Subject: Rodless air cylinder for tray-transfer stations

We run the sorting centres of the national post. Our transfer stations push stacked letter trays sideways, and a rod sticking out would block the aisle. We need a rodless air cylinder: an air-driven carriage that travels along its own barrel. We will buy 2,000 a year for four years by open tender. Bids are scored on price and on ten years of spares, so worn parts must be replaceable one by one.

The size is 25 bore with 300 mm stroke: 245 N at our usual 0.5 MPa and 343 N at the line limit of 0.7 MPa. The carriage bears up to 38 kg, centred and level. At 0.5 MPa it must arrive without a hard knock with 38 kg at 0.3 m/s, or with 4 kg at 1 m/s. Each end position must adjust by at least 10 mm.

From the mounting face to its highest point it may measure 46 mm, over everything 110 mm wide and 580 mm long, and weigh 3 kg at most. It bolts down at both ends with M5 screws from above or M6 from below. Our platform has four holes for M5 screws, 41 mm apart across the travel and 76 mm along it. Both air lines come to one end, with G 1/8 fittings to ISO 228. Some stations will later get 4 mm round position switches, added without opening the cylinder.

The halls are full of paper dust, at 0 to 50 °C. Our fitters must be able to renew the dust protection on the machine, with hex keys and the air off.

The maker is a pneumatics firm. It cannot hone or grind long bores, and it has two fitters for this product. We aim at 150 euros each ex works, with tooling spread over the contract.

**Design reasoning**

**Fitting a 25 bore under 46 mm**

The thrust fixes the piston area: 245 N at 0.5 MPa is 490 mm². Height fixes its shape. Below the bore I need 9 mm for a cover screw and air passages. Above it I need 3.5 mm of barrel top, then a carriage tall enough to carry a dust seal through. With an oval bore 17 mm high the carriage top comes to 40.5 mm. A round bore adds 8 mm and makes 48.5 mm, so it is out. The oval has end radii of 8.5 mm on centres 15.5 mm apart: 15.5 × 17 + π × 8.5² = 490 mm².

A magnetic coupling through a closed tube would avoid a slit. But its carriage must surround a round tube: 25 mm of bore, 2 mm of tube wall and about 10 mm of magnets and body on each side make 49 mm. I therefore slit the barrel and join piston and carriage mechanically.

The barrel is a 6063 extrusion, 69 mm wide and 478 mm long. Its section weighs about 3.4 kg/m, so 1.6 kg; in steel it would be 4.7 kg, over the whole allowance. Honing is unavailable, and a slit bore would be awkward to hone anyway. The bore is extruded closed and undersize, the slit is milled open, and then bore, belt seat and slit are broached together. The die also gives two 3 mm air passages and two switch slots at no cost per piece.

**Closing a slit that something must pass through**

A polyurethane belt seals the slit from inside. Two ribs snap over the slit's lips, and thin edges lie against chamfers beside it. I choose 60 Shore D because a soft belt could be pushed through the 5 mm slit. Outside, a 0.2 mm stainless band with a soft lining keeps out paper dust.

Between the two piston seals there is no pressure, so there the belt can dip 5.4 mm and let the yoke's 4 mm neck pass above it. The band rises 8.4 mm over a roller inside the table. Its tightest bend is about 44 mm in radius, which gives 193,000 × 0.1 / 44 = 440 MPa. Full-hard 301 yields at about 965 MPa, but each pass bends the strip both ways; its fatigue life isn't shown and must be worked out. Acetal separators part belt and band, and guides lay the band down again. NBR scrapers at the table's ends wipe the band and the roof ahead of the bearings.

**From piston to platform**

Each die-cast piston is held in the extruded yoke by two 3 × 30 spring pins. The yoke's flanks are thickened to 4 mm, so each pin bears about 2.65 mm in each. At 343 N that is 343 / (4 × 3 × 2.65) = 11 MPa. A sintered coupler keys yoke and table together along the stroke. It leaves room sideways, so the table can centre itself on the barrel before its four M4 screws are tightened.

For guidance I consider a size 15 ball rail beside the barrel. Its block is about 34 mm wide; with the barrel and one 14.5 mm adjuster jaw, that is 117.5 mm, too wide. Table skirts hooked under the barrel would fit, but they add machined faces and hand adjustment, and get in the way of the switch slots. Price decides for four moulded acetal strips on the barrel's two roof slopes. At 38 kg each carries 97 N, about 0.33 MPa on its running face. Shims of 0.1 to 0.6 mm behind them set the height of the pistons and later take up wear.

Nothing outside holds the table down. Acetal wear rings on the pistons do that, with 0.11 mm of play. Each has 0.5 mm of end play; a 30 °C rise lengthens its 49.5 mm by only 0.16 mm.

**Stopping in 20 mm**

With the 0.37 kg moving group, 38 kg at 0.3 m/s carries 1.7 J, and 4 kg at 1 m/s carries 2.2 J. A rubber buffer squeezed by 1 mm would answer 2.2 J with over 2 kN. So each head cover has a hollow spigot that enters a seal in the piston and traps air for 31.5 mm, or 20 mm with the stop bolt fully in. In those 20 mm the cushion takes 2.2 J plus 4.9 J of continuing thrust. Over 462 mm² this needs a mean pressure of 0.77 MPa. A needle sets the escape. I estimate a capacity of 2.7 J at 0.5 MPa, still to be tested.

The cushion cavity lies inside the piston, in length that the wear ring and belt dip need anyway. A cavity in the cover would lengthen both covers. As laid out, the length is 300 + 2 × (82 + 1 + 6 + 21) = 520 mm.

A bridge over each barrel end carries an M5 stop bolt and an M10 × 1 elastomer absorber, both adjustable by 11.5 mm. Jaws clamp it to the switch slots, and it butts against the cover, which takes the blow.

**Two hoses, one end**

Both covers are the same piece, turned half round. A cover's left port feeds its own chamber; its right port feeds the far chamber through a barrel passage. Over four years that makes 16,000 covers from one die, so A380 die casting serves the price better than milling each from a block. Pistons use the same process. The bridges are milled from flat bar, and small acetal and rubber pieces are moulded, except for the turned guide roller. Screws, pins, O-rings, plugs, absorbers and cushion seals are bought. Belt and lining are bought as extruded lengths. There are no cables. A magnet in each piston serves the optional switches, which enter through a 4.4 mm high window in each slot.

**Putting it together and opening it again**

The fitters pin pistons and yoke after reaming their holes together, with the wear rings held in line. They slide the piston group into the barrel and thread the belt through it. The lined band goes over the roller, and the shimmed table is set down and screwed on. Covers, belt clamps and adjusters follow. Two fitters have about an hour and a half of labour for each cylinder; whether shimming and reaming fit into that must be timed.

For service, the platform comes off, then four screws release the table with its scrapers, guides and strips. Slackening the set screws in the covers frees the band, and the adjusters, which lie over it, come off by their jaw screws so that it can be lifted out. The set screws also clamp the belt's ends, hence the air must be off.

**Check against the request**

- Stroke 300 mm; thrust 245 N at 0.5 MPa and 343 N at 0.7 MPa before friction: met.
- Height 41 mm at the corners of the absorber nut, width 98 mm, length 520 mm: met.
- Mass: estimated at 2.45 kg; to be weighed.
- 38 kg, centred: not shown yet. At 0.3 m/s the strips see 0.33 × 0.3 = 0.1 MPa·m/s, about the limit of dry acetal; wear with grease must be calculated for the buyer's duty, then tested.
- 1 m/s: to be tested. Air for the far chamber must run at 490 / 7.1 = 69 m/s through the 3 mm passage.
- Soft arrival: to be tested at both ends and both stop settings.
- Adjustment 11.5 mm at each end: met.
- M5/M6 mounting, 41 × 76 mm M5 pattern, and G 1/8 ports at one end: met.
- Switches: 4 mm bodies fit from outside; the magnet's signal is to be tested.
- Dust and 0 to 50 °C: to be tested.
- Dust protection renewed in place with hex keys: met.
- Single spares: met for the wearing parts, though new wear rings mean driving out the spring pins. Yoke and pistons, reamed together, are supplied as a set, and so are band and lining, which are glued. Ten years' supply isn't secured; terms must be agreed with the suppliers.
- 2,000 a year: the tooling suits it; assembly time is to be tested.
- 150 euros: not costed; parts, labour and tooling over 8,000 cylinders must be added up before release. The common cover, the extrusions and the plain strips serve it.

Some weak spots stay open. The stop bolt is 28.5 mm off centre and 16 mm above the bore's axis, so 343 N twists the table with 9.8 N m and tips it with 5.5 N m, which strips and wear rings must take. Lifting and tilting loads rest on wear rings with play. Braking a tall stack tilts the table too: I must ask the buyer for its height and derive the rings' load from it. An adjuster moved away from its cover loses cushion; the table may then arrive with only about 0.25 J. The bridge needs a warning against this, which the model lacks. The absorber can be set only after its bridge's pinch screws are slackened. A platform that reaches well beyond the table's ends needs 1 mm spacers, because the corners of the absorber nuts can stand 0.5 mm above the table; whether the buyer's does is still to be asked. How far the slit opens at 0.7 MPa and at the cushion's higher peak, and how long the belt lasts, must be measured.

design.py (build123d, millimetres) builds the pieces and their assembly, and ends with product, the parts list, where each made piece names the folder of its shop programs. Its other words: bodies: what moves as one, the first standing still; joins: how the copies of a body hold; joints: a tree, each at 0 in the pose drawn; holds_by: the pair that keeps a setting, or hand, or load; flexible: thin and springy; stops: copies that meet at the end of a range; order: each copy with the way it comes from, and how far; show: about six seconds of the product at work; bends: pressed aside as the other moves; in_place: wound, tied or threaded where it sits; carries: the load of its use; yearly: how many are made in a year; spec: the ratings, loads, sizes and flows of such a product; drives: what moves each axis; tools: tool points with their payload; tolerances: datums, sizes and fits that matter, by piece. Part 1 of 2:

FILE: design.py
"""Rodless air cylinder, 25 bore (oval), 300 stroke, with air cushions and two stroke adjusters.

x runs across the barrel, y along it; heights are measured from the mounting face.
"""
from math import atan2, cos, degrees, radians, sin, tan

from build123d import *


stroke = 300
table_at = -13
overall = stroke + 220
cover_len = 21
barrel_len = overall - 2 * cover_len
drill_point = 140
lead_in = 0.3
edge_r = 0.5
gate_flat = 0.7  # taken off the side on which a wear ring, bearing strip or band guide is gated, as room for the vestige

# Barrel
barrel_w = 69
ridge_x, ridge_z = 9.5, 29.5
shoulder_x, shoulder_z = 28, 24
roof_angle = degrees(atan2(ridge_z - shoulder_z, shoulder_x - ridge_x))
bore_r, bore_flat, bore_z = 8.5, 15.5, 17.5  # 491 mm2, the area of a round 25 bore
slit_w, bore_lead = 5, 0.6
ledge_h, catch_h, catch_bevel = 1.1, 1.6, 0.5  # the slit's lips, which the belt's barbs snap over
belt_seat = [(5, 0), (3.2, 0.8), (3.2, ledge_h), (slit_w / 2, ledge_h), (slit_w / 2, catch_h), (slit_w / 2 + catch_bevel, catch_h + catch_bevel)]  # over the bore's top
bore_top = bore_z + bore_r  # bore, belt seat and slit are sized together to +0.05, after the slit is opened
switch_x, switch_z, switch_d, switch_mouth = 31, 17.3, 4.4, 3.2  # C-slot for 4 mm round switches; drop-in switches, 2.8 wide, go in anywhere
entry_y, entry_len, entry_r = 190, 26, 8  # a window in each slot, where a round switch is laid in from the side
foot_h, foot_groove_h, foot_groove_depth = 4, 3.5, 2.5  # groove for side supports
relief_w, relief_h = 28, 0.5
passage_x, passage_z, passage_d = 24.5, 8.5, 3
cover_screws = [(-25, 19.5), (25, 19.5), (6, 5)]
barrel_thread, barrel_drill = 12, 15

# Seal belt and dust band
belt_back, belt_h, rib_t = 1.2, 2.6, 0.8
barb, lip_t, lip_edge = 0.2, 0.2, 0.05  # the ribs' catch; the sealing lips are sprung against their chamfers, and feathered to lie flush with the bore
dip_flat, dip_r, dip_angle = 27, 105, 13
band_w, band_t, lining_t = 12.2, 0.2, 0.6
bead_w, bead_h = 1.1, 0.4
strip_grip = 0.3  # by which the lining's beads are wider than their recess, each side
recess_z = ridge_z - band_t - lining_t
crest_r, trough_r, hump_angle = 95, 45, 20
belt_dip = 2 * dip_r * (1 - cos(radians(dip_angle)))
dip_end = dip_flat + 2 * dip_r * sin(radians(dip_angle))
band_rise = (crest_r + trough_r) * (1 - cos(radians(hump_angle)))
hump_end = (crest_r + trough_r) * sin(radians(hump_angle))

# Head cover: y = 0 is its face against the barrel
cover_w, cover_h, cover_knee = 70.5, 25.5, 28
hump_w, hump_foot, hump_z = 18, 31, 34.5
cover_draft = 0.6
boss_r, boss_len = 8.4, 6
base_pockets = [(-5, -15.3, 9.5, 7.4, 20.5), (-4, -5.8, 11, 7.4, 12), (-15, -5.8, 7, 7.4, 9.5), (15, -5.8, 7, 7.4, 24)]  # x, y, width, length, depth
face_pockets = [((-7, boss_len, bore_z), 4.6, 9, 9), ((7, boss_len, bore_z), 4.6, 9, 22), ((-19.2, 0.5, 20.7), 3.4, 7.5, 10)]  # mouth, width, height, depth
gasket_y, gasket_cord, gasket_root, gasket_groove = 3, 1.5, 7.35, 2
cover_cbore_d, cover_cbore = 9.5, 5.5
mount_x, mount_y, mount_d, mount_core, mount_thread = 15.5, -15, 5.6, 5.2, 12  # M5 screws from above, or M6 from below
spot_d, spot_z, spot_open = 11, 27.6, 12.5
window_w, window_h, window_z, window_depth = 16.3, 8.6, 27, 3
window_r = 2.6
tunnel_h = window_z + window_h / 2 - bore_top
strip_end = overall / 2 - window_depth  # belt and band end against the belt clamps
band_screws = (-6, -13)
pipe_pitch = 0.907
side_port_y, side_port_z, side_port_d, side_port_core = -8.5, 11.5, 9.73, 8.8
end_port_d, end_port_core = 7.72, 6.8
port_thread, port_drill, plug_len = 7, 9, 5.5
floor_port_y, floor_port_thread, floor_port_drill = -7.5, 6, 7.5  # Rc 1/16 bottom feed, like the end ports
gallery_d, gallery_depth = 5, 17.5
feed_d, feed_y, feed_angle = 3.5, -6.4, 12  # from the side port up to the spigot
bypass_seat_d, bypass_seat = 5.2, 0.8
needle_x, needle_y, needle_mouth_d, needle_mouth_z = -13, -5.6, 6.8, 29.1
needle_bore_d, needle_bore_z, needle_thread_z, needle_seat_z = 6, 23.4, 18.8, 18  # reamed to 0.4 under the shut needle's collar
needle_pilot_d, needle_pilot_z = 5.85, 22.9  # room for the reamer's lead
needle_lead_angle = 30  # the O-ring's way into the bore
needle_core_d, bleed_d, bleed_z = 2.5, 1.5, 18.9
retainer_z, retainer_t = 28, 0.4
spigot_d, spigot_len, spigot_nose, spigot_bore = 6, 35.5, 1.5, 3.6  # 31.5 mm of cushion, and 20 with the stops right in
spigot_seat_d, spigot_shank, spigot_core_d, spigot_core_depth = 5.5, 9, 5.3, 15

# Cushion needle: z = 0 is the seat's edge
needle_d, needle_pitch = 3, 0.5
needle_top, needle_head_d, needle_slot_w, needle_slot = 11.8, 4.6, 0.8, 1.2
needle_collar_d, needle_collar = 5.9, (6.3, 9)
needle_groove_d, needle_groove = 4.4, (7, 8.3)
needle_relief_d, needle_relief = 2.3, 1.3
needle_thread_from, needle_stem_d, needle_tip_d, needle_cone = 1.6, 2, 0.8, (-0.8, 1.4)

# Piston group: y = 0 is the yoke's middle, z = 0 the bore's axis
yoke_len, yoke_r, yoke_inner_r, neck_w = 52, 8, 6, 4
flank_t = 4  # the tube's flanks are thickened inward, so that the spring pins bear in them behind their chamfers
flank_x = bore_flat / 2 + yoke_r - flank_t
wing_x, wing_z, wing_gap = 26, 33.4, 0.7  # the table is screwed to the wings
lane_w, lane_z = 15, 32.6  # the band's way between them
crown_w, crown_z, crown_flat, crown_end_z = 9, 36.2, 10, 32.8
pin_ys, pin_z, pin_d, pin_len = (12.5, 19.5), -1.5, 3, 30  # two spring pins keep a piston from tilting; they are 3.4 across before they are driven
pin_pilot_d = 2.9  # as drilled in yoke and pistons, which are then held in line and reamed together
piston_tail, tail_lead, piston_face, flange_t, flange_r = 9, 1, 82, 2, 7.9
seal_y, seal_seat_r, core_r, core_taper = 76, 6.5, 5.85, 0.55
tail_flat_x = flank_x - (yoke_inner_r - core_r)
tail_flat_y, tail_flat_r, tail_flat_draft = yoke_len / 2 + 1, 0.8, 3  # the tail's two flats end clear of the yoke
cavity_d, cavity_depth = 7, spigot_len  # without a stop bolt the piston's face lands on the cover's boss, and the spigot stays clear
cushion_mouth_d, cushion_groove_d, cushion_y, cushion_w = 8.4, 10, 77.5, 3
belt_way_w = 10.8
piston_pockets = [(0, 33, 19, 19), (-8, 51.5, 5.5, 13), (-8, 67.5, 5.5, 14), (8, 67.5, 5.5, 14)]  # x, y, width, length
land_r, waist_r, land_len, ring_open_y, ring_play = 8.42, 7.8, 13, 59, 0.03
ring_y = yoke_len / 2 + 0.5  # end play, for the acetal to grow when warm
ring_flat_x, ring_flat_draft = gate_flat - bore_flat / 2 - land_r, 1
magnet_x, magnet_y, magnet_d, magnet_len = 8.5, 51, 8, 6  # magnetised across its diameter, and glued in with its poles along the stroke
magnet_window_x, magnet_window = 12, 10
blade_t, blade_len, shoe_len, shoe_t = 3, 11, 8, 1.4
peg_z, peg_d, peg_len = 30.6, 2.5, 3.5
latch_y, latch_hole_d, latch_w, latch_t, latch_barb = 18.5, 2, 1.2, 1.2, 0.45
coupler_w, coupler_len, coupler_r, coupler_bar_z, coupler_top = 20, 16, 1.6, 36, 38
roller_d, roller_len, shaft_d, roller_window = 3.8, 13.2, 2, 5
shaft_hole_d = 2.02  # a slip fit; the walls of the table's pocket keep the shaft in
roller_z = recess_z + band_rise - bead_h - roller_d / 2

# Table
table_w, table_len, table_z, table_gap, table_corner = 69, 110, 40.5, 0.8, 1
table_flutes, flute_depth = (6.5, 14.5), 0.6
work_x, work_y, work_thread, work_drill = 20.5, 38, 8, 10  # four M5 for the workpiece
table_screw_x, table_screw_y, table_cbore_d = 22, 20, 8.5
table_screw_len, low_head, table_cbore = 10, 2.8, 3.1  # DIN 6912 M4: it clamps 4 mm of the table, and has 6 mm in the wing
table_hole_d = 4.8  # the table centres itself on the roof before its screws are tightened
bracket_z, bracket_d, bracket_depth, bracket_thread = 32.5, 10, 2, 10  # M5 for a floating bracket
bracket_boss_w, bracket_boss_len = 10, 6  # left standing in the wings' pocket, round that thread
stop_x, stop_z = 28.5, 33.5
button_d, button_h, button_proud, button_seat_d = 7, 2, 0.5, 8
button_shank_d, button_shank = 4, 5
pocket_r, pocket_play = 3.1, 0.5
band_way_w, band_way_len, band_way_z = 13.6, 84, 38.5
bearing_x, bearing_y, bearing_w, bearing_len, bearing_t = 19.2, 38.5, 17.5, 20, 2.2  # on the slopes of the roof
grease_w, grease_len, grease_depth, grease_pitch = 1, 12, 0.4, 8
shim_t = 0.3  # chosen from 0.1 to 0.6, in steps of 0.05, so that the pistons hang in the middle of the bore; a thicker one takes up wear
resin_press = 0.1  # bearing strips and band guides are so much larger than their seats
guide_y, guide_w, guide_len, guide_z = 43.5, 18, 9, 33
scraper_y, scraper_t, scraper_lip = 51.5, 3, 0.8
scraper_steps = [(40, 32.5), (60, 29)]  # width and top of its back, which passes under the buttons
scraper_wipe, scraper_squeeze = 0.3, 0.5
scraper_back, scraper_ribs, scraper_rib_pitch = 2.4, 6, 10  # only the ribs are squeezed, and the groove has room for them to spread
scraper_tip, scraper_bevel, scraper_relief = 0.3, 0.5, 0.7  # the lip is bevelled and begins inside the groove, so that it folds over lightly

# Stroke adjusters
bridge_w, bridge_len, bridge_z, bridge_gap = 98, 21, 40, 0.5
bridge_y = (barrel_len - bridge_len) / 2  # it butts on the head cover, which takes the table's blow
bridge_flutes = (10.8, 19.8)
pinch_slit = 0.4
jaw_screw_x, jaw_screw_y, jaw_hole_d, jaw_cbore_d, jaw_cbore = 43, 4.75, 4.5, 8, 4.2
jaw_z, jaw_gap, jaw_heel, hook_reach, hook_t = 14.5, 0.6, 2.5, 1.8, 2.4
heel_gap = 0.15  # the hook meets first, and tightening rocks the jaw onto its heel
absorber_len, absorber_setback, buffer_d, buffer_squeeze = 47.5, 1.5, 7.5, 1
absorber_nut_af, absorber_nut_h = 13, 4
stop_bolt_len, stop_range = 30, 11.5
stop_y = stroke / 2 + table_len / 2 + button_proud

ON_BASE = (Align.CENTER, Align.CENTER, Align.MIN)
UNDER_TOP = (Align.CENTER, Align.CENTER, Align.MAX)
UP, DOWN, AHEAD, BACK, RIGHT, LEFT = (0, 0, 1), (0, 0, -1), (0, 1, 0), (0, -1, 0), (1, 0, 0), (-1, 0, 0)


def across(y):
    """The cross-section at y; it extrudes toward -y."""
    return Plane.XZ.offset(-y)


def both_sides(half):
    """A symmetric outline from its right half, listed from the bottom up."""
    return [*half, *((-x, z) for x, z in reversed(half))]


def roof(x):
    """Height of the barrel's top at x."""
    return min(ridge_z, max(shoulder_z, ridge_z - (abs(x) - ridge_x) * tan(radians(roof_angle))))


def hole(at, along, d, depth, point=False, lead=0):
    """Cuts a hole in the part being built, with a drill's point and a lead-in chamfer if asked."""
    with Locations(Plane(origin=at, z_dir=along)):
        Cylinder(d / 2, depth, align=ON_BASE, mode=Mode.SUBTRACT)
        if lead:
            Cone(d / 2 + lead, d / 2, lead, align=ON_BASE, mode=Mode.SUBTRACT)
        if point:
            with Locations((0, 0, depth)):
                Cone(d / 2, 0, d / 2 / tan(radians(drill_point / 2)), align=ON_BASE, mode=Mode.SUBTRACT)


def pocket_core(mouth, width, length, depth, angle):
    """A drafted pocket that keeps a die casting's walls even."""
    with BuildPart() as core:
        with BuildSketch(mouth):
            RectangleRounded(width, length, min(2, 0.45 * width))
        extrude(amount=depth)
        draft(core.faces().sort_by(Axis(mouth.origin, mouth.z_dir))[1:-1], mouth, angle)
        fillet(core.faces().sort_by(Axis(mouth.origin, mouth.z_dir))[-1].edges(), 0.8)
    return core.part


def oval(y, r, z=0):
    """The bore's shape at y, with end radius r."""
    with BuildSketch(across(y)) as section:
        with Locations((0, z)):
            SlotCenterToCenter(bore_flat, 2 * r)
    return section.sketch


def wave(z, rise, flat, inner_r, outer_r, angle):
    """Path of a strip that lies at height z and leaves it by rise, over two arcs each side of a flat middle."""
    way = 1 if rise > 0 else -1
    top = (flat, z + rise)
    turn = (flat + inner_r * sin(radians(angle)), z + way * outer_r * (1 - cos(radians(angle))))
    foot = (flat + (inner_r + outer_r) * sin(radians(angle)), z)
    with BuildLine(Plane.YZ) as path:
        for side in (-1, 1):
            a, b, c = ((side * y, h) for y, h in (top, turn, foot))
            RadiusArc(a, b, side * way * inner_r)
            RadiusArc(b, c, -side * way * outer_r)
            Line(c, (side * strip_end - table_at, z))
        if flat:
            Line((-flat, z + rise), top)
    return path.wire()


def belt_under(y):
    """Height of the belt's underside over the bore's axis, y from the yoke's middle."""
    if y < (dip_flat + dip_end) / 2:
        return bore_r - belt_dip + dip_r - (dip_r**2 - max(y - dip_flat, 0) ** 2) ** 0.5
    return bore_r - dip_r + (dip_r**2 - max(dip_end - y, 0) ** 2) ** 0.5


def band_under(y):
    """Height of the band lining's underside, y from the table's middle."""
    if y < crest_r * sin(radians(hump_angle)):
        return recess_z + band_rise - crest_r + (crest_r**2 - y**2) ** 0.5
    return recess_z + trough_r - (trough_r**2 - max(hump_end - y, 0) ** 2) ** 0.5


def belt_way(gap):
    """Side view of the room over the ramp that leads the belt back up into the slit."""
    low, turn, high = ((y, belt_under(y) - gap) for y in (dip_flat, (dip_flat + dip_end) / 2, dip_end))
    with BuildSketch(Plane.YZ) as side:
        with BuildLine():
            RadiusArc(low, turn, -dip_r)
            RadiusArc(turn, high, dip_r)
            Polyline(high, (seal_y, high[1]), (seal_y, 2 * bore_r), (0, 2 * bore_r), (0, low[1]), low)
        make_face()
    return side.sketch


def flutes(span, top):
    """Cuts two shallow flutes into the top of the section being sketched."""
    with GridLocations(sum(span), 0, 2, 1), Locations((0, top)):
        Rectangle(span[1] - span[0], 2 * flute_depth, mode=Mode.SUBTRACT)


# ---- Fixed body ----

def bore_section():
    """The sized faces: bore, belt seat and slit."""
    with BuildSketch(Plane.XZ) as section:
        with Locations((0, bore_z)):
            SlotCenterToCenter(bore_flat, 2 * bore_r)
        Polygon(*both_sides([*((x, bore_top + h) for x, h in belt_seat), (belt_seat[-1][0], ridge_z)]), align=None)
    return section.sketch


def barrel_section():
    """Without bore and slit."""
    side = barrel_w / 2
    with BuildSketch(Plane.XZ) as section:
        Polygon(*both_sides([(relief_w / 2, relief_h), (relief_w / 2 + 1, 0), (side, 0), (side, foot_h), (side - foot_groove_depth, foot_h),
                             (side - foot_groove_depth, foot_h + foot_groove_h), (side, foot_h + foot_groove_h),
                             (side, shoulder_z), (shoulder_x, shoulder_z), (ridge_x, ridge_z), (band_w / 2, ridge_z),
                             (band_w / 2, recess_z - bead_h - 0.1), (band_w / 2 - bead_w - 0.1, recess_z - bead_h - 0.1),
                             (band_w / 2 - bead_w - 0.1, recess_z)]), align=None)
        fillet([v for v in section.vertices() if abs(v.X) > shoulder_x], edge_r)
        for s in (-1, 1):
            with Locations((s * switch_x, switch_z)):
                Circle(switch_d / 2, mode=Mode.SUBTRACT)
            with Locations((s * side, switch_z)):
                Rectangle(2 * (side - switch_x), switch_mouth, mode=Mode.SUBTRACT)
            with Locations((s * passage_x, passage_z)):
                Circle(passage_d / 2, mode=Mode.SUBTRACT)
    return section.sketch


def make_barrel():
    with BuildPart() as barrel:
        extrude(barrel_section(), barrel_len / 2, both=True)
        extrude(bore_section(), barrel_len / 2, both=True, mode=Mode.SUBTRACT)
        for end in (-1, 1):
            extrude(oval(end * barrel_len / 2, bore_r + bore_lead, bore_z), bore_lead, dir=(0, -end, 0), taper=45, mode=Mode.SUBTRACT)
            for x, z in cover_screws:
                at = (-end * x, end * barrel_len / 2, z)
                hole(at, (0, -end, 0), 4.2, barrel_drill, point=True)
                hole(at, (0, -end, 0), 5, barrel_thread, lead=lead_in)
            with BuildSketch(Plane.XY.offset(switch_z)), Locations((-end * (switch_x + entry_r), end * entry_y)):
                SlotCenterToCenter(entry_len, 2 * entry_r, rotation=90)
            extrude(amount=switch_d / 2, both=True, mode=Mode.SUBTRACT)
    return barrel.part


feed_from = (-cover_w / 2, feed_y, bore_z - cover_w / 2 * tan(radians(feed_angle)))
feed_along = (cos(radians(feed_angle)), 0, sin(radians(feed_angle)))
feed_depth = cover_w / 2 / cos(radians(feed_angle))


def base_cores():
    return [pocket_core(Plane((x, y, -1)), w, length, depth + 1, 2) for x, y, w, length, depth in base_pockets]


def face_cores():
    return [pocket_core(Plane(mouth, RIGHT, BACK), w, h, depth, 2) for mouth, w, h, depth in face_pockets]


def cover_body(stock=0):
    """The die casting's drafted block, with stock on the mounting face and the face against the barrel."""
    with BuildPart() as body:
        with BuildSketch(Plane.XZ) as section:
            Polygon(*both_sides([(cover_w / 2, -0.6), (cover_w / 2, cover_h), (cover_knee, cover_h), (hump_w / 2 + 0.5, hump_foot), (hump_w / 2, hump_z)]), align=None)
            fillet([v for v in section.vertices() if v.Y > hump_foot or abs(v.X) > cover_knee and v.Y > 0], 0.8)
        extrude(amount=cover_len, dir=BACK, taper=cover_draft)
        chamfer(body.faces().sort_by(Axis.Y)[0].edges(), lead_in)
        if stock:
            extrude(section.sketch, stock, dir=AHEAD)
        else:
            split(bisect_by=Plane.XY)
        with BuildSketch(across(-cover_len)), Locations((0, window_z)):
            RectangleRounded(window_w + 0.4, window_h + 0.4, window_r + 0.2)
        extrude(amount=-window_depth, taper=3, mode=Mode.SUBTRACT)
    return body.part


def make_head_cover():
    with BuildPart() as cover:
        add(cover_body())
        # Boss with its gasket groove
        extrude(oval(boss_len, boss_r, bore_z), boss_len)
        chamfer(cover.faces().sort_by(Axis.Y)[-1].edges(), 2 * lead_in)
        groove_y = gasket_y + gasket_groove / 2
        extrude(oval(groove_y, bore_r, bore_z) - oval(groove_y, gasket_root, bore_z), gasket_groove, dir=BACK, mode=Mode.SUBTRACT)
        add(base_cores() + face_cores(), mode=Mode.SUBTRACT)
        # Cover screws; the lowest counterbore is open to the mounting face
        for x, z in cover_screws:
            hole((x, -cover_len, z), AHEAD, 5.5, cover_len)
            hole((x, -cover_len, z), AHEAD, cover_cbore_d, cover_cbore)
        with BuildSketch(across(-cover_len)), Locations((cover_screws[2][0], 0)):
            Rectangle(cover_cbore_d, 2 * cover_screws[2][1])
        extrude(amount=-cover_cbore, mode=Mode.SUBTRACT)
        # Tunnel for belt and band, and the band screws
        with BuildSketch(Plane.XZ), Locations((0, bore_top + tunnel_h / 2)):
            RectangleRounded(window_w, tunnel_h, window_r)
        extrude(amount=cover_len, mode=Mode.SUBTRACT)
        for y in band_screws:
            hole((0, y, hump_z), DOWN, 3, hump_z - ridge_z)
        for s in (-1, 1):
            # Mounting hole and spot face
            with BuildSketch(Plane.XY.offset(spot_z)):
                with Locations((s * (mount_x + spot_d), mount_y)):
                    SlotCenterToCenter(2 * spot_d, spot_d)
                with Locations((s * (spot_open + spot_d), -cover_len)):
                    Rectangle(2 * spot_d, spot_d)
            extrude(amount=hump_z - spot_z, mode=Mode.SUBTRACT)
            hole((s * mount_x, mount_y, 0), UP, mount_core, hump_z)
            hole((s * mount_x, mount_y, spot_z), DOWN, mount_d, spot_z / 2)
            hole((s * mount_x, mount_y, 0), UP, 6, mount_thread)
            # End, side and bottom ports meet in a gallery, which opens into the barrel's passage
            at = (s * passage_x, -cover_len, passage_z)
            hole(at, AHEAD, passage_d, cover_len)
            hole(at, AHEAD, gallery_d, gallery_depth, point=True)
            hole(at, AHEAD, end_port_core, port_drill, point=True)
            hole(at, AHEAD, end_port_d, port_thread)
            hole((s * passage_x, 0, passage_z), BACK, bypass_seat_d, bypass_seat)
            at = (s * cover_w / 2, side_port_y, side_port_z)
            hole(at, (-s, 0, 0), side_port_core, port_drill, point=True)
            hole(at, (-s, 0, 0), side_port_d, port_thread)
            at = (s * passage_x, floor_port_y, 0)
            hole(at, UP, end_port_core, floor_port_drill, point=True)
            hole(at, UP, end_port_d, floor_port_thread)
        # Spigot seat, and its feed from the left side port
        hole((0, boss_len, bore_z), BACK, spigot_core_d, spigot_core_depth, point=True)
        hole((0, boss_len, bore_z), BACK, spigot_seat_d, spigot_shank + 1, lead=0.1)
        hole(feed_from, feed_along, feed_d, feed_depth)
        # Needle valve between the bleed hole in the boss and the feed
        at = (needle_x, needle_y, hump_z)
        with Locations((needle_x, needle_y, needle_mouth_z)):
            Cone(needle_bore_d / 2, needle_bore_d / 2 + lead_in, lead_in / tan(radians(needle_lead_angle)), align=UNDER_TOP, mode=Mode.SUBTRACT)
        for d, z in ((needle_mouth_d, needle_mouth_z), (needle_bore_d, needle_bore_z), (needle_pilot_d, needle_pilot_z),
                     (needle_d, needle_thread_z), (needle_core_d, needle_seat_z), (bleed_d, needle_seat_z - 3)):
            hole(at, DOWN, d, hump_z - z)
        hole((needle_x, boss_len, bleed_z), BACK, bleed_d, boss_len - needle_y)
    return cover.part


spigot_press = 0.03  # 0.04 once anodised, in a reamed seat
spigot_outline = [(spigot_seat_d / 2 - 0.2, -spigot_shank), ((spigot_seat_d + spigot_press) / 2, 0.6 - spigot_shank),
                  ((spigot_seat_d + spigot_press) / 2, 0), (spigot_d / 2, 0), (spigot_d / 2, spigot_len - spigot_nose), (spigot_d / 2 - 0.5, spigot_len)]


def make_cushion_spigot():
    with BuildPart() as spigot:
        with BuildSketch(Plane.XZ):
            Polygon((spigot_bore / 2, -spigot_shank), *spigot_outline, (spigot_bore / 2, spigot_len), align=None)
        revolve(axis=Axis.Z)
    return spigot.part


needle_outline = [(needle_tip_d / 2, needle_cone[0]), (needle_stem_d / 2, needle_cone[1]), (needle_stem_d / 2, needle_thread_from),
                  (needle_d / 2 - lead_in, needle_thread_from), (needle_d / 2, needle_thread_from + lead_in), (needle_d / 2, needle_collar[0]),
                  (needle_collar_d / 2, needle_collar[0]), (needle_collar_d / 2, needle_collar[1]), (needle_head_d / 2, needle_collar[1]), (needle_head_d / 2, needle_top)]


def make_cushion_needle():
    with BuildPart() as needle:
        with BuildSketch(Plane.XZ):
            Polygon((0, needle_cone[0]), *needle_outline, (0, needle_top), align=None)
            with Locations((needle_groove_d / 2, needle_groove[0])):
                Rectangle(needle_collar_d, needle_groove[1] - needle_groove[0], align=Align.MIN, mode=Mode.SUBTRACT)
            with Locations((needle_relief_d / 2, needle_collar[0] - needle_relief)):
                Rectangle(needle_collar_d, needle_relief, align=Align.MIN, mode=Mode.SUBTRACT)
        revolve(axis=Axis.Z)
        with Locations((0, 0, needle_top)):
            Box(needle_collar_d, needle_slot_w, needle_slot, align=UNDER_TOP, mode=Mode.SUBTRACT)
    return needle.part


(lip_x, _), (lip_root_x, lip_root_h) = belt_seat[:2]
belt_outline = both_sides([(lip_root_x, 0), (lip_x, lip_t - lip_edge), (lip_x, lip_t),
                           (lip_root_x - 0.4, lip_root_h - 0.3), (lip_root_x - 0.1, lip_root_h), (lip_root_x - 0.1, ledge_h),
                           (slit_w / 2, ledge_h), (slit_w / 2, catch_h - 0.1), (slit_w / 2 + barb, catch_h + barb - 0.1), (slit_w / 2 - 0.2, belt_h),
                           (slit_w / 2 - rib_t, belt_h), (slit_w / 2 - rib_t, belt_back)])
lining_outline = both_sides([(band_w / 2 - bead_w, 0), (band_w / 2 - bead_w, -bead_h), (band_w / 2 - 0.2, -bead_h),
                             (band_w / 2 + strip_grip, lining_t / 2), (band_w / 2, lining_t)])
steel_w = band_w - 0.2


def make_seal_belt():
    """Snapped into the slit; it dips through the yoke between the two piston seals."""
    with BuildPart() as belt:
        with BuildSketch(across(-strip_end - table_at)), Locations((0, bore_top)):
            Polygon(*belt_outline, align=None)
        sweep(path=wave(bore_top, -belt_dip, dip_flat, dip_r, dip_r, dip_angle))
    return belt.part


def make_band_lining():
    """Soft underside of the dust band; its two beads grip the recess."""
    with BuildPart() as lining:
        with BuildSketch(across(-strip_end - table_at)), Locations((0, recess_z)):
            Polygon(*lining_outline, align=None)
        sweep(path=wave(recess_z, band_rise, 0, crest_r, trough_r, hump_angle))
    return lining.part


def make_dust_band():
    with BuildPart() as band:
        with BuildSketch(across(-strip_end - table_at)), Locations((0, ridge_z - band_t / 2)):
            Rectangle(steel_w, band_t)
        sweep(path=wave(recess_z, band_rise, 0, crest_r, trough_r, hump_angle))
    return band.part


clamp_parting = bore_top + belt_back + 0.6
prong_len = cover_len - window_depth - 1


def make_belt_clamp():
    """A plug with three prongs, which lie between belt and band and pass the set screws' thrust to the belt."""
    with BuildPart() as clamp:
        with BuildSketch(Plane.XZ), Locations((0, window_z)):
            RectangleRounded(window_w - 0.3, window_h - 0.3, window_r)
        extrude(amount=-window_depth)
        with BuildSketch(Plane.XZ), Locations((0, window_z)):
            RectangleRounded(8, 3.5, edge_r)
        extrude(amount=-0.3, mode=Mode.SUBTRACT)
        with BuildSketch(across(window_depth)):
            with Locations((0, recess_z)):
                Rectangle(blade_t, recess_z - bore_top - belt_back + 0.15, align=(Align.CENTER, Align.MAX))
            with Locations((-4.1, recess_z), (4.1, recess_z)):
                Rectangle(1.4, recess_z - bore_top - 0.65, align=(Align.CENTER, Align.MAX))
        extrude(amount=-prong_len)
    return clamp.part


# ---- Piston group ----

def yoke_section():
    with BuildSketch() as hollow:
        SlotCenterToCenter(bore_flat, 2 * yoke_inner_r)
        Rectangle(2 * flank_x, 2 * yoke_r, mode=Mode.INTERSECT)
        fillet([v for v in hollow.vertices() if abs(v.X) > flank_x - edge_r], edge_r)
    with BuildSketch(Plane.XZ) as section:
        SlotCenterToCenter(bore_flat, 2 * yoke_r)
        with Locations((0, -bore_z)):
            Polygon(*both_sides([(neck_w / 2, bore_z), *((x, roof(x) + wing_gap) for x in (neck_w / 2, ridge_x, wing_x)), (wing_x, wing_z),
                                 (lane_w / 2, wing_z), (lane_w / 2, lane_z), (crown_w / 2, lane_z), (crown_w / 2, crown_z)]), align=None)
        fillet([v for v in section.vertices() if round(abs(v.X), 2) in (neck_w / 2, wing_x)], edge_r)
        add(hollow.sketch, mode=Mode.SUBTRACT)
    return section.sketch


def coupler_seat():
    """In yoke and table alike: close along the stroke, with room sideways for the table to centre itself on the roof."""
    with BuildSketch() as seat:
        RectangleRounded(coupler_w + 1, coupler_len + 0.15, coupler_r)
    return seat.sketch


def wing_notches():
    """Room for the table's boss, in both wings so that the yoke fits either way round."""
    with BuildSketch() as notches, GridLocations(2 * wing_x, 0, 2, 1):
        RectangleRounded(2 * bracket_boss_len, bracket_boss_w + 2 * pocket_r, pocket_r)
    return notches.sketch


def make_yoke():
    with BuildPart() as yoke:
        extrude(yoke_section(), yoke_len / 2, both=True)
        extrude(Pos(0, 0, lane_z - bore_z) * coupler_seat(), crown_z - lane_z, mode=Mode.SUBTRACT)
        extrude(wing_notches(), wing_z - bore_z, mode=Mode.SUBTRACT)
        for end in (-1, 1):
            # Ramp under the band
            with BuildSketch(Plane.YZ), Locations((0, -bore_z)):
                Polygon(*[(end * crown_flat, crown_z), (end * yoke_len / 2, crown_end_z), (end * yoke_len / 2, crown_z)][::end], align=None)
            extrude(amount=crown_w / 2, both=True, mode=Mode.SUBTRACT)
            for y in pin_ys:
                hole((-barrel_w / 2, end * y, pin_z), RIGHT, pin_d, barrel_w)
            for s in (-1, 1):
                hole((s * table_screw_x, end * table_screw_y, wing_z - bore_z), DOWN, 4, wing_z - shoulder_z, lead=lead_in)
            # Holes for the separator's peg and latch
            hole((0, end * yoke_len / 2, peg_z - bore_z), (0, -end, 0), peg_d, peg_len + 0.5, point=True, lead=0.2)
            hole((0, end * latch_y, 0), UP, latch_hole_d, crown_z - bore_z)
    return yoke.part


def piston_body():
    """The die casting's shape before its holes are cut."""
    with BuildPart() as channel:
        extrude(belt_way(0.4), belt_way_w / 2, both=True)
        fillet([e for f in channel.faces().filter_by(Axis.X) for e in f.edges() if e.bounding_box().max.Z < bore_r], edge_r)
    with BuildPart() as body:
        extrude(oval(yoke_len / 2, core_r), yoke_len / 2 - piston_tail)
        chamfer(body.faces().sort_by(Axis.Y)[0].edges(), tail_lead)
        with BuildSketch(Plane.YZ):
            Polygon((0, -bore_r), (piston_tail + 0.4, -bore_r), (piston_tail + 0.1, 0), (piston_tail + 0.4, bore_r), (0, bore_r), align=None)
        extrude(amount=barrel_w, both=True, mode=Mode.SUBTRACT)
        extrude(oval(yoke_len / 2, core_r), seal_y - yoke_len / 2, dir=AHEAD, taper=-core_taper)
        # Flats for the yoke's flanks, with the tail's lead-in, drafted both ways from the parting
        with BuildSketch() as flats:
            Polygon((tail_flat_x - 2 * tail_lead, piston_tail - tail_lead), (barrel_w / 2, piston_tail - tail_lead), (barrel_w / 2, tail_flat_y),
                    (tail_flat_x, tail_flat_y), (tail_flat_x, piston_tail + tail_lead), align=None)
            fillet(flats.vertices().group_by(Axis.Y)[-1].sort_by(Axis.X)[0], tail_flat_r)
            mirror(about=Plane.YZ)
        extrude(amount=bore_r, both=True, taper=-tail_flat_draft, mode=Mode.SUBTRACT)
        extrude(oval(piston_face, seal_seat_r), piston_face - seal_y)
        extrude(oval(piston_face, flange_r), flange_t)
        chamfer(body.faces().sort_by(Axis.Y)[-1].edges(), 2 * lead_in)
        add(channel.part, mode=Mode.SUBTRACT)
        for x, y, w, length in piston_pockets:
            add(pocket_core(Plane((x, y, -seal_seat_r)), w, length, seal_seat_r + 0.5, 4), mode=Mode.SUBTRACT)
    return body.part


def make_piston():
    with BuildPart() as piston:
        add(piston_body())
        hole((0, piston_face, 0), BACK, cavity_d, cavity_depth, point=True)
        hole((0, piston_face, 0), BACK, cushion_mouth_d, piston_face - cushion_y, lead=lead_in)
        hole((0, cushion_y, 0), AHEAD, cushion_groove_d, cushion_w)
        for y in pin_ys:
            hole((-barrel_w / 2, y, pin_z), RIGHT, pin_d, barrel_w)
        hole((magnet_x, magnet_y, 0), RIGHT, magnet_d + 0.1, magnet_d)
    return piston.part


def ring_core():
    """The wear ring's inside: the piston's taper, with play."""
    with BuildPart() as core:
        extrude(oval(yoke_len / 2, core_r + ring_play), seal_y - yoke_len / 2, dir=AHEAD, taper=-core_taper)
        split(bisect_by=across(ring_y), keep=Keep.BOTTOM)
    return core.part


def make_wear_ring():
    with BuildPart() as ring:
        for y in (ring_y + land_len, seal_y):
            extrude(oval(y, land_r), land_len)
        chamfer([e for f in ring.faces().filter_by(Axis.Y) for e in f.edges()], 0.5)
        extrude(oval(seal_y, waist_r), seal_y - ring_y)
        # Flat for the gate, drafted both ways from the parting; the lands bear above and below it
        with BuildSketch(across(seal_y)):
            lean = land_r * tan(radians(ring_flat_draft))
            Polygon((ring_flat_x + lean, -land_r), (ring_flat_x, 0), (ring_flat_x + lean, land_r), (ring_flat_x - land_r, 0), align=None)
        extrude(amount=seal_y, mode=Mode.SUBTRACT)
        add(ring_core(), mode=Mode.SUBTRACT)
        # Ramp that lays the belt back into the slit
        extrude(belt_way(0.15), belt_way_w / 2, both=True, mode=Mode.SUBTRACT)
        Box(belt_way_w, 2 * ring_open_y, bore_r, align=ON_BASE, mode=Mode.SUBTRACT)
        with Locations((magnet_window_x, magnet_y, 0)):
            Box(bore_r, magnet_window, 2 * bore_r, align=(Align.MIN, Align.CENTER, Align.CENTER), mode=Mode.SUBTRACT)
    return ring.part


seal_outline = [(0, 0), (1.8, 0), (1.8, 1.4), (2.4, 3.4), (1.6, 3.4), (1.1, 1.6), (0.8, 1.6), (0.6, 3.4), (-0.15, 3.4), (0, 1.4)]  # from the seat outward


def make_piston_seal():
    """Oval lip seal, open toward the pressure."""
    with BuildPart() as seal:
        with BuildSketch(Plane.YZ.offset(bore_flat / 2)):
            Polygon(*((y, seal_seat_r + r) for r, y in reversed(seal_outline)), align=None)
        section = seal.pending_faces[0]
        revolve(axis=Axis((bore_flat / 2, 0, 0), AHEAD), revolution_arc=180)
        extrude(section, bore_flat, dir=LEFT)
        add(seal.part.rotate(Axis.Y, 180))
    return seal.part


def make_belt_separator():
    """Its blade runs in the slit and holds the belt down; its shoe lifts the band. A peg locates it on the yoke's end, and a latch snaps into the yoke."""
    root, nose, toe = yoke_len / 2 + 0.1, yoke_len / 2 + blade_len, yoke_len / 2 + shoe_len
    top = [(y, band_under(y) - 0.2) for y in (nose, toe, root)]
    sole = bore_z + belt_under(nose - 3) + belt_back + 0.1
    with BuildPart() as separator:
        with BuildSketch(Plane.YZ) as blade:
            Polygon((root, sole), (nose, sole), *top, align=None)
            fillet(blade.vertices().group_by(Axis.X)[-1].sort_by(Axis.Y)[0], 4)
            fillet(blade.vertices().group_by(Axis.X)[-1].sort_by(Axis.Y)[-1], 1.5)
        extrude(amount=blade_t / 2, both=True)
        with BuildSketch(Plane.YZ):
            Polygon(*top[1:], *((y, z - shoe_t) for y, z in reversed(top[1:])), align=None)
        extrude(amount=blade_t, both=True)
        with BuildSketch(across(root)), Locations((0, peg_z)):
            Circle(peg_d / 2 - 0.05)
        extrude(amount=peg_len)
        chamfer(separator.faces().sort_by(Axis.Y)[0].edges(), lead_in)
        # The latch lies under the top wall of the yoke's tube, between the belt's ribs; its barb has a square back, and is pushed out from above
        under, catch, tip = bore_z + yoke_inner_r - 0.05, latch_y + 0.7, latch_y - 0.7
        with BuildSketch(Plane.YZ), Locations((tip, under)):
            Rectangle(root - tip, latch_t, align=(Align.MIN, Align.MAX))
        extrude(amount=blade_t / 2, both=True)
        with BuildSketch(Plane.YZ):
            Polygon((tip, under), (catch, under), (catch, under + 0.05 + latch_barb), (catch - 0.4, under + 0.05 + latch_barb), align=None)
        extrude(amount=latch_w / 2, both=True)
    return separator.part


def coupler_body():
    """As pressed: a frame with two raised cheeks, between which the band passes."""
    with BuildPart() as body:
        with BuildSketch():
            RectangleRounded(coupler_w, coupler_len, coupler_r)
            Rectangle(band_way_w, roller_window, mode=Mode.SUBTRACT)
        extrude(amount=coupler_top - lane_z)
        with Locations((0, 0, coupler_bar_z - lane_z)):
            Box(band_way_w, coupler_len, coupler_len, align=ON_BASE, mode=Mode.SUBTRACT)
    return body.part


def make_coupler():
    with BuildPart() as coupler:
        add(coupler_body())
        hole((-coupler_w / 2, 0, roller_z - lane_z), RIGHT, shaft_hole_d, coupler_w)
    return coupler.part


roller_bore = shaft_d + 0.1


def make_guide_roller():
    with BuildPart() as roller:
        Cylinder(roller_d / 2, roller_len)
        Hole(roller_bore / 2)
    return roller.part


# ---- Table ----

table_outline = both_sides([(ridge_x, ridge_z + table_gap), (shoulder_x, shoulder_z + table_gap), (table_w / 2, shoulder_z + table_gap), (table_w / 2, table_z)])
wing_pocket_w, wing_pocket_len = 2 * (wing_x + pocket_play), yoke_len + 2 * pocket_play
bearing_places = [turn * Pos(bearing_x, 0, roof(bearing_x)) * Rot(0, roof_angle, 0) * Pos(0, end * bearing_y, 0) for turn in (Rot(0, 0, 0), Rot(0, 0, 180)) for end in (-1, 1)]


def table_section(fluted=True):
    with BuildSketch(Plane.XZ) as section:
        Polygon(*table_outline, align=None)
        fillet([v for v in section.vertices() if abs(v.X) > shoulder_x], edge_r)
        if fluted:
            flutes(table_flutes, table_z)
    return section.sketch


def make_table():
    with BuildPart() as table:
        extrude(table_section(fluted=False), table_len / 2, both=True)
        chamfer([e for f in table.faces().filter_by(Axis.Y) for e in f.edges()], lead_in)
        extrude(table_section(), table_len, both=True, mode=Mode.INTERSECT)
        with BuildSketch():
            Rectangle(table_w, table_len)
            chamfer(vertices(), table_corner)
        extrude(amount=table_z, mode=Mode.INTERSECT)
        # Pockets underneath: the yoke's wings, band, coupler, band guides, scrapers, bearing strips
        with BuildSketch() as wing_pocket:
            Rectangle(wing_pocket_w, wing_pocket_len)
            with Locations((-wing_pocket_w / 2, 0)):
                Rectangle(2 * bracket_boss_len, bracket_boss_w, mode=Mode.SUBTRACT)
            fillet(wing_pocket.vertices().group_by(Axis.X)[0].sort_by(Axis.Y)[1:3], pocket_r)
            with GridLocations(0, wing_pocket_len - 2 * pocket_r, 1, 2):
                SlotCenterToCenter(wing_pocket_w, 2 * pocket_r)
        extrude(amount=wing_z, mode=Mode.SUBTRACT)
        with BuildSketch():
            RectangleRounded(band_way_w, band_way_len, pocket_r)
            add(coupler_seat())
        extrude(amount=band_way_z, mode=Mode.SUBTRACT)
        extrude(Pos(0, 0, wing_z + lead_in) * coupler_seat(), -lead_in, taper=-45, mode=Mode.SUBTRACT)
        with BuildSketch(), GridLocations(0, 2 * guide_y, 1, 2):
            RectangleRounded(guide_w, guide_len, pocket_r)
        extrude(amount=guide_z, mode=Mode.SUBTRACT)
        for width, z in scraper_steps:
            with BuildSketch(), GridLocations(0, 2 * scraper_y, 1, 2):
                SlotOverall(width, scraper_t)
            extrude(amount=z, mode=Mode.SUBTRACT)
        with BuildSketch(*bearing_places):
            RectangleRounded(bearing_w, bearing_len, pocket_r)
        extrude(amount=bearing_t + shim_t, mode=Mode.SUBTRACT)
        for s in (-1, 1):
            for end in (-1, 1):
                at = (s * work_x, end * work_y, table_z)
                hole(at, DOWN, 4.2, work_drill, point=True)
                hole(at, DOWN, 5, work_thread, lead=0.1)
                at = (s * table_screw_x, end * table_screw_y, table_z)
                hole(at, DOWN, table_hole_d, table_z - wing_z)
                hole(at, DOWN, table_cbore_d, table_cbore)
                at = (s * stop_x, end * table_len / 2, stop_z)
                hole(at, (0, -end, 0), button_seat_d, button_h - button_proud)
                hole(at, (0, -end, 0), button_shank_d, button_h + button_shank + 1, point=True)
        at = (-table_w / 2, 0, bracket_z)
        hole(at, RIGHT, bracket_d, bracket_depth)
        hole(at, RIGHT, 4.2, bracket_thread + 2, point=True)
        hole(at, RIGHT, 5, bracket_thread)
    return table.part


def make_bearing_strip():
    """Pressed into the table, it slides on a slope of the roof; z = 0 is its running face, which has two grooves for grease."""
    with BuildPart() as strip:
        with BuildSketch():
            RectangleRounded(bearing_w + resin_press, bearing_len + resin_press, pocket_r + resin_press / 2)
            # Flat for the gate; the two corners beside it bear in the seat
            with Locations((0, bearing_len / 2)):
                Rectangle(bearing_w, 2 * gate_flat, mode=Mode.SUBTRACT)
        extrude(amount=bearing_t)
        chamfer([e for f in strip.faces().filter_by(Axis.Z) for e in f.edges()], lead_in)
        with BuildSketch(), GridLocations(0, grease_pitch, 1, 2):
            SlotOverall(grease_len, grease_w)
        extrude(amount=grease_depth, mode=Mode.SUBTRACT)
    return strip.part


def make_bearing_shim():
    """Shut in behind a bearing strip; it sets the height of table and pistons."""
    with BuildPart() as shim:
        with BuildSketch():
            RectangleRounded(bearing_w - pocket_play, bearing_len - pocket_play, pocket_r)
        extrude(amount=shim_t)
    return shim.part


def make_band_guide():
    """Presses the band back into its recess; z = 0 is its back."""
    with BuildPart() as guide:
        with BuildSketch():
            RectangleRounded(guide_w + resin_press, guide_len + resin_press, pocket_r + resin_press / 2)
            # Flat for the gate; the two corners beside it bear in the seat
            with Locations((guide_w / 2, 0)):
                Rectangle(2 * gate_flat, guide_len, mode=Mode.SUBTRACT)
        extrude(amount=ridge_z - guide_z)
        chamfer(guide.faces().sort_by(Axis.Z)[-1].edges(), lead_in)
        with BuildSketch(Plane.YZ), Locations((hump_end - guide_y, recess_z + trough_r - guide_z)):
            Circle(trough_r - lining_t - band_t - 0.2)
        extrude(amount=guide_w, both=True, mode=Mode.INTERSECT)
    return guide.part


def make_scraper():
    """Its lip wipes the band and both slopes, ahead of the bearing strips."""
    with BuildPart() as scraper:
        for width, z in scraper_steps:
            with BuildSketch():
                SlotOverall(width, scraper_back)
                with GridLocations(scraper_rib_pitch, 0, scraper_ribs, 1):
                    Circle((scraper_t + scraper_squeeze) / 2)
                Rectangle(width, 2 * scraper_t, mode=Mode.INTERSECT)
            extrude(amount=z)
        with BuildSketch(Plane.XZ), Locations((0, scraper_relief)):
            Polygon(*both_sides([(table_w / 2, -scraper_relief), *table_outline[2::-1]]), align=None)
        extrude(amount=scraper_t, both=True, mode=Mode.SUBTRACT)
        for x in (-shoulder_x, -ridge_x, ridge_x, shoulder_x):
            with BuildSketch(Plane.YZ.offset(x)), Locations((0, roof(x))):
                Polygon(*both_sides([(scraper_tip / 2, -scraper_wipe), (scraper_lip / 2, scraper_bevel - scraper_wipe), (scraper_lip / 2, table_gap + scraper_relief)]), align=None)
        loft(ruled=True)
    return scraper.part


button_press = 0.02  # the shank is knurled
button_outline = [(0, -button_shank), (button_shank_d / 2 - lead_in, -button_shank), ((button_shank_d + button_press) / 2, 0.8 - button_shank),
                  ((button_shank_d + button_press) / 2, 0), (button_d / 2, 0), (button_d / 2, button_h - lead_in), (button_d / 2 - lead_in, button_h), (0, button_h)]


def make_stopper_button():
    with BuildPart() as button:
        with BuildSketch(Plane.XZ):
            Polygon(*button_outline, align=None)
        revolve(axis=Axis.Z)
    return button.part


# ---- Stroke adjusters ----

bridge_knee = shoulder_x + bridge_gap / tan(radians(roof_angle))
bridge_outline = both_sides([(ridge_x, ridge_z + bridge_gap), (bridge_knee, shoulder_z), (bridge_w / 2, shoulder_z), (bridge_w / 2, bridge_z)])


def bridge_section(fluted=True):
    with BuildSketch(Plane.XZ) as section:
        Polygon(*bridge_outline, align=None)
        fillet([v for v in section.vertices() if abs(v.X) > jaw_screw_x], edge_r)
        if fluted:
            flutes(bridge_flutes, bridge_z)
    return section.sketch


def make_adjuster_bridge():
    with BuildPart() as bridge:
        extrude(bridge_section(fluted=False), bridge_len / 2, both=True)
        chamfer([e for f in bridge.faces().filter_by(Axis.Y) for e in f.edges()], lead_in)
        extrude(bridge_section(), bridge_len, both=True, mode=Mode.INTERSECT)
        hole((stop_x, -bridge_len / 2, stop_z), AHEAD, 10, bridge_len)
        hole((-stop_x, -bridge_len / 2, stop_z), AHEAD, 5, bridge_len, lead=lead_in)
        # Pinch clamp: the jaw screws draw the slit shut at its outer end, which closes the thread 0.1 on the absorber and strains the wall over it 0.3%
        with Locations((bridge_w / 2, 0, stop_z)):
            Box(bridge_w - 2 * stop_x, bridge_len, pinch_slit, mode=Mode.SUBTRACT)
        with Locations((0, 0, bridge_z)), GridLocations(2 * jaw_screw_x, 2 * jaw_screw_y, 2, 2):
            CounterBoreHole(jaw_hole_d / 2, jaw_cbore_d / 2, jaw_cbore)
    return bridge.part


def jaw_section():
    inner, outer, tip, hook_z = barrel_w / 2 + 0.2, bridge_w / 2, barrel_w / 2 - hook_reach, switch_z + switch_mouth / 2
    with BuildSketch(Plane.XZ) as section:
        Polygon((inner, jaw_z), (outer, jaw_z), (outer, shoulder_z - heel_gap), (outer - jaw_heel, shoulder_z - heel_gap),
                (outer - jaw_heel - jaw_gap, shoulder_z - jaw_gap), (inner, shoulder_z - jaw_gap),
                (inner, hook_z), (tip, hook_z), (tip, hook_z - hook_t), (inner, hook_z - hook_t), align=None)
        fillet([v for v in section.vertices() if v.X > outer - 1 or v.X < tip + 1 or v.Y < jaw_z + 1], edge_r)
    return section.sketch


def make_clamp_jaw():
    """Rocks on its heel, so that the screws draw its hook up against the lip of the side groove."""
    # Four M4 at 2 kN put 2.7 kN on the two lips: at a friction of 0.2 an adjuster holds 1 kN, against 343 N of thrust
    with BuildPart() as jaw:
        extrude(jaw_section(), bridge_len / 2, both=True)
        for end in (-1, 1):
            hole((jaw_screw_x, end * jaw_screw_y, shoulder_z - jaw_gap), DOWN, 4, shoulder_z - jaw_z, lead=lead_in)
    return jaw.part


# ---- Bought parts ----

def hexagon(z, across_flats):
    with BuildSketch(Plane.XY.offset(z)) as section:
        RegularPolygon(across_flats / 2, 6, major_radius=False)
    return section.sketch


def make_cap_screw(d, length, head_h=None):
    head_d, key = {4: (7, 3), 5: (8.5, 4)}[d]
    head_h = head_h or d
    with BuildPart() as screw:
        Cylinder(head_d / 2, head_h, align=ON_BASE)
        Cylinder(d / 2, length, align=UNDER_TOP)
        ends = screw.edges().filter_by(GeomType.CIRCLE).sort_by(Axis.Z)
        chamfer([ends[0], ends[-1]], d / 10)
        extrude(hexagon(head_h, key), -0.55 * head_h, mode=Mode.SUBTRACT)
    return screw.part


def make_set_screw(d, length, key):
    """Also a port plug, and the absorber's threaded body."""
    with BuildPart() as screw:
        Cylinder(d / 2, length, align=UNDER_TOP)
        chamfer(screw.edges().filter_by(GeomType.CIRCLE), min(d / 10, 0.6))
        extrude(hexagon(0, key), -min(key, length / 2), mode=Mode.SUBTRACT)
    return screw.part


def make_nut(d, across_flats, height):
    with BuildPart() as nut:
        Cylinder(across_flats * 0.58, height, align=ON_BASE)
        chamfer(nut.edges().filter_by(GeomType.CIRCLE), across_flats * 0.06)
        extrude(hexagon(0, across_flats), height, mode=Mode.INTERSECT)
        Hole(d / 2)
    return nut.part


buffer_seat = 10


def make_absorber_body():
    with BuildPart() as body:
        add(make_set_screw(10, absorber_len, 5))
        hole((0, 0, -absorber_len), UP, buffer_d, buffer_seat)
    return body.part


def make_absorber_buffer():
    with BuildPart() as buffer:
        with Locations((0, 0, buffer_seat - absorber_len)):
            Cylinder(buffer_d / 2, buffer_seat + absorber_setback + buffer_squeeze, align=UNDER_TOP)
        fillet(buffer.edges().sort_by(Axis.Z)[0], 1.5)
    return buffer.part


def make_pin(d, length, bore=0):
    """Dowel, spring pin, magnet or retaining ring."""
    with BuildPart() as pin:
        Cylinder(d / 2, length, align=ON_BASE)
        chamfer(pin.edges().filter_by(GeomType.CIRCLE), min(0.2, length / 10))
        if bore:
            Hole(bore / 2)
    return pin.part


def make_o_ring(bore, cord):
    with BuildPart() as ring:
        Torus((bore + cord) / 2, cord / 2)
    return ring.part


def make_barrel_gasket():
    """An O-ring as it lies round the oval boss."""
    with BuildPart() as gasket:
        with BuildSketch(Plane.YZ.offset(bore_flat / 2)), Locations((0, gasket_root + gasket_cord / 2)):
            Circle(gasket_cord / 2)
        section = gasket.pending_faces[0]
        revolve(axis=Axis((bore_flat / 2, 0, 0), AHEAD), revolution_arc=180)
        extrude(section, bore_flat, dir=LEFT)
        add(gasket.part.rotate(Axis.Y, 180))
    return gasket.part

def make_cushion_seal():
    """Its lip holds the trapped air on the way in, and lets the supply past on the way out."""
    inner, outer = spigot_d / 2, cushion_groove_d / 2
    with BuildPart() as seal:
        with BuildSketch(Plane.XZ):
            Polygon((inner - 0.3, 0), (inner + 0.5, 0), (inner + 1, 1.2), (inner + 1.2, 0), (outer, 0), (outer, cushion_w), (inner + 0.6, cushion_w), align=None)
        revolve(axis=Axis.Z)
    return seal.part


def facing(at, way):
    """Stands a round part at a point, with its z along way."""
    return Plane(origin=at, x_dir=AHEAD if way[0] else RIGHT, z_dir=way).location


if __name__ == "__main__":
    turns = [Rot(0, 0, 0), Rot(0, 0, 180)]
    covers = [turn * Pos(0, -barrel_len / 2, 0) for turn in turns]
    needles = [cover * Pos(needle_x, needle_y, needle_seat_z) for cover in covers]
    bridges = [turn * Pos(0, -bridge_y, 0) for turn in turns]
    absorbers = [turn * facing((stop_x, -stop_y - absorber_setback - absorber_len, stop_z), BACK) for turn in turns]
    slide = Pos(0, table_at, 0)
    halves = [slide * turn for turn in turns]
    pistons = [half * Pos(0, 0, bore_z) for half in halves]
    sides = (-1, 1)

    head_cover, spigot, needle, belt_clamp = make_head_cover(), make_cushion_spigot(), make_cushion_needle(), make_belt_clamp()
    piston, wear_ring, piston_seal, separator = make_piston(), make_wear_ring(), make_piston_seal(), make_belt_separator()
    bearing_strip, shim = make_bearing_strip(), make_bearing_shim()
    band_guide, scraper, button, bridge, jaw = make_band_guide(), make_scraper(), make_stopper_button(), make_adjuster_bridge(), make_clamp_jaw()
    gasket, bypass_ring, needle_ring, cushion_seal = make_barrel_gasket(), make_o_ring(3, 1.05), make_o_ring(4.4, 1), make_cushion_seal()
    cover_screw, table_screw, jaw_screw = make_cap_screw(5, 25), make_cap_screw(4, table_screw_len, low_head), make_cap_screw(4, 20)
    end_plug, side_plug = make_set_screw(end_port_d, plug_len, 4), make_set_screw(side_port_d, plug_len, 5)
    stop_bolt, stop_nut, absorber_nut = make_set_screw(5, stop_bolt_len, 2.5), make_nut(5, 8, 2.5), make_nut(10, absorber_nut_af, absorber_nut_h)
    absorber_body, absorber_buffer, band_screw = make_absorber_body(), make_absorber_buffer(), make_set_screw(3, 5, 1.5)
    spring_pin, magnet, retainer = make_pin(pin_d, pin_len, 1.8), make_pin(magnet_d, magnet_len), make_pin(needle_bore_d + 0.08, retainer_t, needle_head_d + 0.3)

    assembly = Compound(children=[
        make_barrel(),  # Barrel-1
        *[cover * head_cover for cover in covers],  # Head cover
        *[cover * facing((x, cover_cbore - cover_len, z), BACK) * cover_screw for cover in covers for x, z in cover_screws],  # Cover screw
        *[cover * facing((0, boss_len, bore_z), AHEAD) * spigot for cover in covers],  # Cushion spigot
        *[place * Rot(0, 0, 15) * needle for place in needles],  # Cushion needle
        *[place * Pos(0, 0, sum(needle_groove) / 2) * needle_ring for place in needles],  # Needle O-ring
        *[cover * Pos(needle_x, needle_y, retainer_z) * retainer for cover in covers],  # Retaining ring
        *[cover * Pos(0, gasket_y, bore_z) * gasket for cover in covers],  # Barrel gasket
        *[cover * facing((s * passage_x, -bypass_seat / 2, passage_z), AHEAD) * bypass_ring for cover in covers for s in sides],  # Bypass O-ring
        *[cover * facing((s * passage_x, 0.2 - cover_len, passage_z), BACK) * end_plug for cover in covers for s in sides],  # End plug
        *[covers[1] * facing((s * (cover_w / 2 - 0.2), side_port_y, side_port_z), (s, 0, 0)) * side_plug for s in sides],  # Side plug
        *[cover * facing((s * passage_x, floor_port_y, 0.2), DOWN) * end_plug for cover in covers for s in sides],  # Bottom plug
        *[cover * Pos(0, -cover_len, 0) * belt_clamp for cover in covers],  # Belt clamp
        *[cover * Pos(0, y, ridge_z + 5) * band_screw for cover in covers for y in band_screws],  # Band screw
        slide * make_seal_belt(),  # Seal belt-1
        slide * make_band_lining(),  # Band lining-1
        slide * make_dust_band(),  # Dust band-1
        pistons[0] * make_yoke(),  # Yoke-1
        *[place * piston for place in pistons],  # Piston
        *[place * wear_ring for place in pistons],  # Wear ring
        *[place * Pos(0, seal_y, 0) * piston_seal for place in pistons],  # Piston seal
        *[place * facing((0, cushion_y + cushion_w, 0), BACK) * cushion_seal for place in pistons],  # Cushion seal
        *[place * facing((magnet_x, magnet_y, 0), RIGHT) * magnet for place in pistons],  # Magnet
        *[place * facing((-pin_len / 2, y, pin_z), RIGHT) * spring_pin for place in pistons for y in pin_ys],  # Spring pin
        *[half * separator for half in halves],  # Belt separator
        slide * Pos(0, 0, lane_z) * make_coupler(),  # Coupler-1
        slide * facing((0, 0, roller_z), RIGHT) * make_guide_roller(),  # Guide roller-1
        slide * facing((-coupler_w / 2, 0, roller_z), RIGHT) * make_pin(shaft_d, coupler_w),  # Roller shaft-1
        slide * make_table(),  # Table-1
        *[slide * place * bearing_strip for place in bearing_places],  # Bearing strip
        *[slide * place * Pos(0, 0, bearing_t) * shim for place in bearing_places],  # Bearing shim
        *[half * Pos(0, guide_y, guide_z) * band_guide for half in halves],  # Band guide
        *[half * Pos(0, scraper_y, 0) * scraper for half in halves],  # Scraper
        *[half * facing((s * stop_x, table_len / 2 + button_proud - button_h, stop_z), AHEAD) * button for half in halves for s in sides],  # Stopper button
        *[half * Pos(table_screw_x, s * table_screw_y, table_z - table_cbore) * table_screw for half in halves for s in sides],  # Table screw
        *[place * bridge for place in bridges],  # Adjuster bridge
        *[place * turn * jaw for place in bridges for turn in turns],  # Clamp jaw
        *[place * turn * Pos(jaw_screw_x, s * jaw_screw_y, bridge_z - jaw_cbore) * jaw_screw for place in bridges for turn in turns for s in sides],  # Jaw screw
        *[place * absorber_body for place in absorbers],  # Absorber body
        *[place * absorber_buffer for place in absorbers],  # Absorber buffer
        *[place * facing((stop_x, -bridge_len / 2, stop_z), BACK) * absorber_nut for place in bridges],  # Absorber nut
        *[turn * facing((-stop_x, -stop_y - stop_bolt_len, stop_z), BACK) * stop_bolt for turn in turns],  # Stop bolt
        *[place * facing((-stop_x, bridge_len / 2, stop_z), AHEAD) * stop_nut for place in bridges],  # Stop nut
    ])


def made(name, material, finish, **more):
    return {name: {"folder": name.lower().replace(" ", "_"), "material": material, "finish": finish, **more}}


def thread(d, pitch, start, end, male=True):
    return [{"male": male, "d": d, "pitch": pitch, "from": [0, 0, start], "to": [0, 0, end]}]


def copies(name, n, each):
    """The copies of a piece at end n, where each end has so many."""
    return [f"{name}-{(n - 1) * each + k + 1}" for k in range(each)]


def put(names, way, travel):
    return {"put": names if isinstance(names, list) else [names], "from": list(way), "travel": travel}


def end_groups(n, s):
    """What is built aside for one end: s is +1 for the first, and -1 for the one turned half round."""
    plus_y, minus_y = (0, s, 0), (0, -s, 0)
    side_plugs = [put("Side plug-1", RIGHT, 15), put("Side plug-2", LEFT, 15)] if n == 2 else []
    return [
        {"group": f"needle {n}", "steps": [{"put": [f"Cushion needle-{n}"]}, put(f"Needle O-ring-{n}", UP, 10)]},
        {"group": f"cover {n}", "steps": [
            {"put": [f"Head cover-{n}"]}, put(f"Cushion spigot-{n}", plus_y, 15), put(f"Barrel gasket-{n}", plus_y, 50),
            put(copies("Bypass O-ring", n, 2), plus_y, 50), put(copies("End plug", n, 2), minus_y, 15), put(copies("Bottom plug", n, 2), DOWN, 15),
            *side_plugs, put(f"@needle {n}", UP, 25), put(f"Retaining ring-{n}", UP, 15)]},
        {"group": f"piston {n}", "steps": [
            {"put": [f"Piston-{n}"]}, put(f"Cushion seal-{n}", plus_y, 15), put(f"Piston seal-{n}", minus_y, 80),
            put(f"Wear ring-{n}", minus_y, 75), put(f"Magnet-{n}", (s, 0, 0), 15)]},
        {"group": f"adjuster {n}", "steps": [
            {"put": [f"Adjuster bridge-{n}"]}, put([f"Absorber body-{n}", f"Absorber buffer-{n}"], minus_y, 45), put(f"Absorber nut-{n}", minus_y, 25),
            put(f"Stop bolt-{n}", minus_y, 50), put(f"Stop nut-{n}", plus_y, 20)]},
    ]


def stop_settings(n, s):
    """Stop bolt and absorber screw toward the table; the absorber's nut is run back first."""
    def screw(name, on, moves, x, pitch, way, holds_by, **more):
        return {"name": f"{name} {n}", "type": "screw", "on": on, "moves": f"{moves} {n}", "at": [s * x, -s * bridge_y, stop_z], "axis": [0, way * s, 0],
                "pitch": pitch, "range": [0, 360 * stop_range / pitch], "holds_by": [f"{piece}-{n}" for piece in holds_by], **more}
    lock = screw("absorber lock", f"absorber {n}", "absorber nut", stop_x, 1, -1, ("Absorber nut", "Adjuster bridge"))
    return [screw("stop setting", "frame", "stop bolt", -stop_x, 0.8, 1, ("Stop nut", "Stop bolt")),
            screw("absorber setting", "frame", "absorber", stop_x, 1, 1, ("Absorber nut", "Adjuster bridge"), after={lock["name"]: lock["range"][1]}), lock]


ENDS = ((1, 1), (2, -1))
EXTRUDED, ACETAL, SILVER, NICKEL = "aluminium 6063-T6", "acetal (POM)", "aluminium", "nickel"
moving = {"Yoke": 1, "Piston": 2, "Wear ring": 2, "Piston seal": 2, "Cushion seal": 2, "Magnet": 2, "Spring pin": 4, "Belt separator": 2, "Coupler": 1,
          "Guide roller": 1, "Roller shaft": 1, "Table": 1, "Bearing strip": 4, "Bearing shim": 4, "Band guide": 2, "Scraper": 2, "Stopper button": 4, "Table screw": 4}
needle_range = [-360, 720]  # from shut to the retaining ring
near_port_y = side_port_y - barrel_len / 2
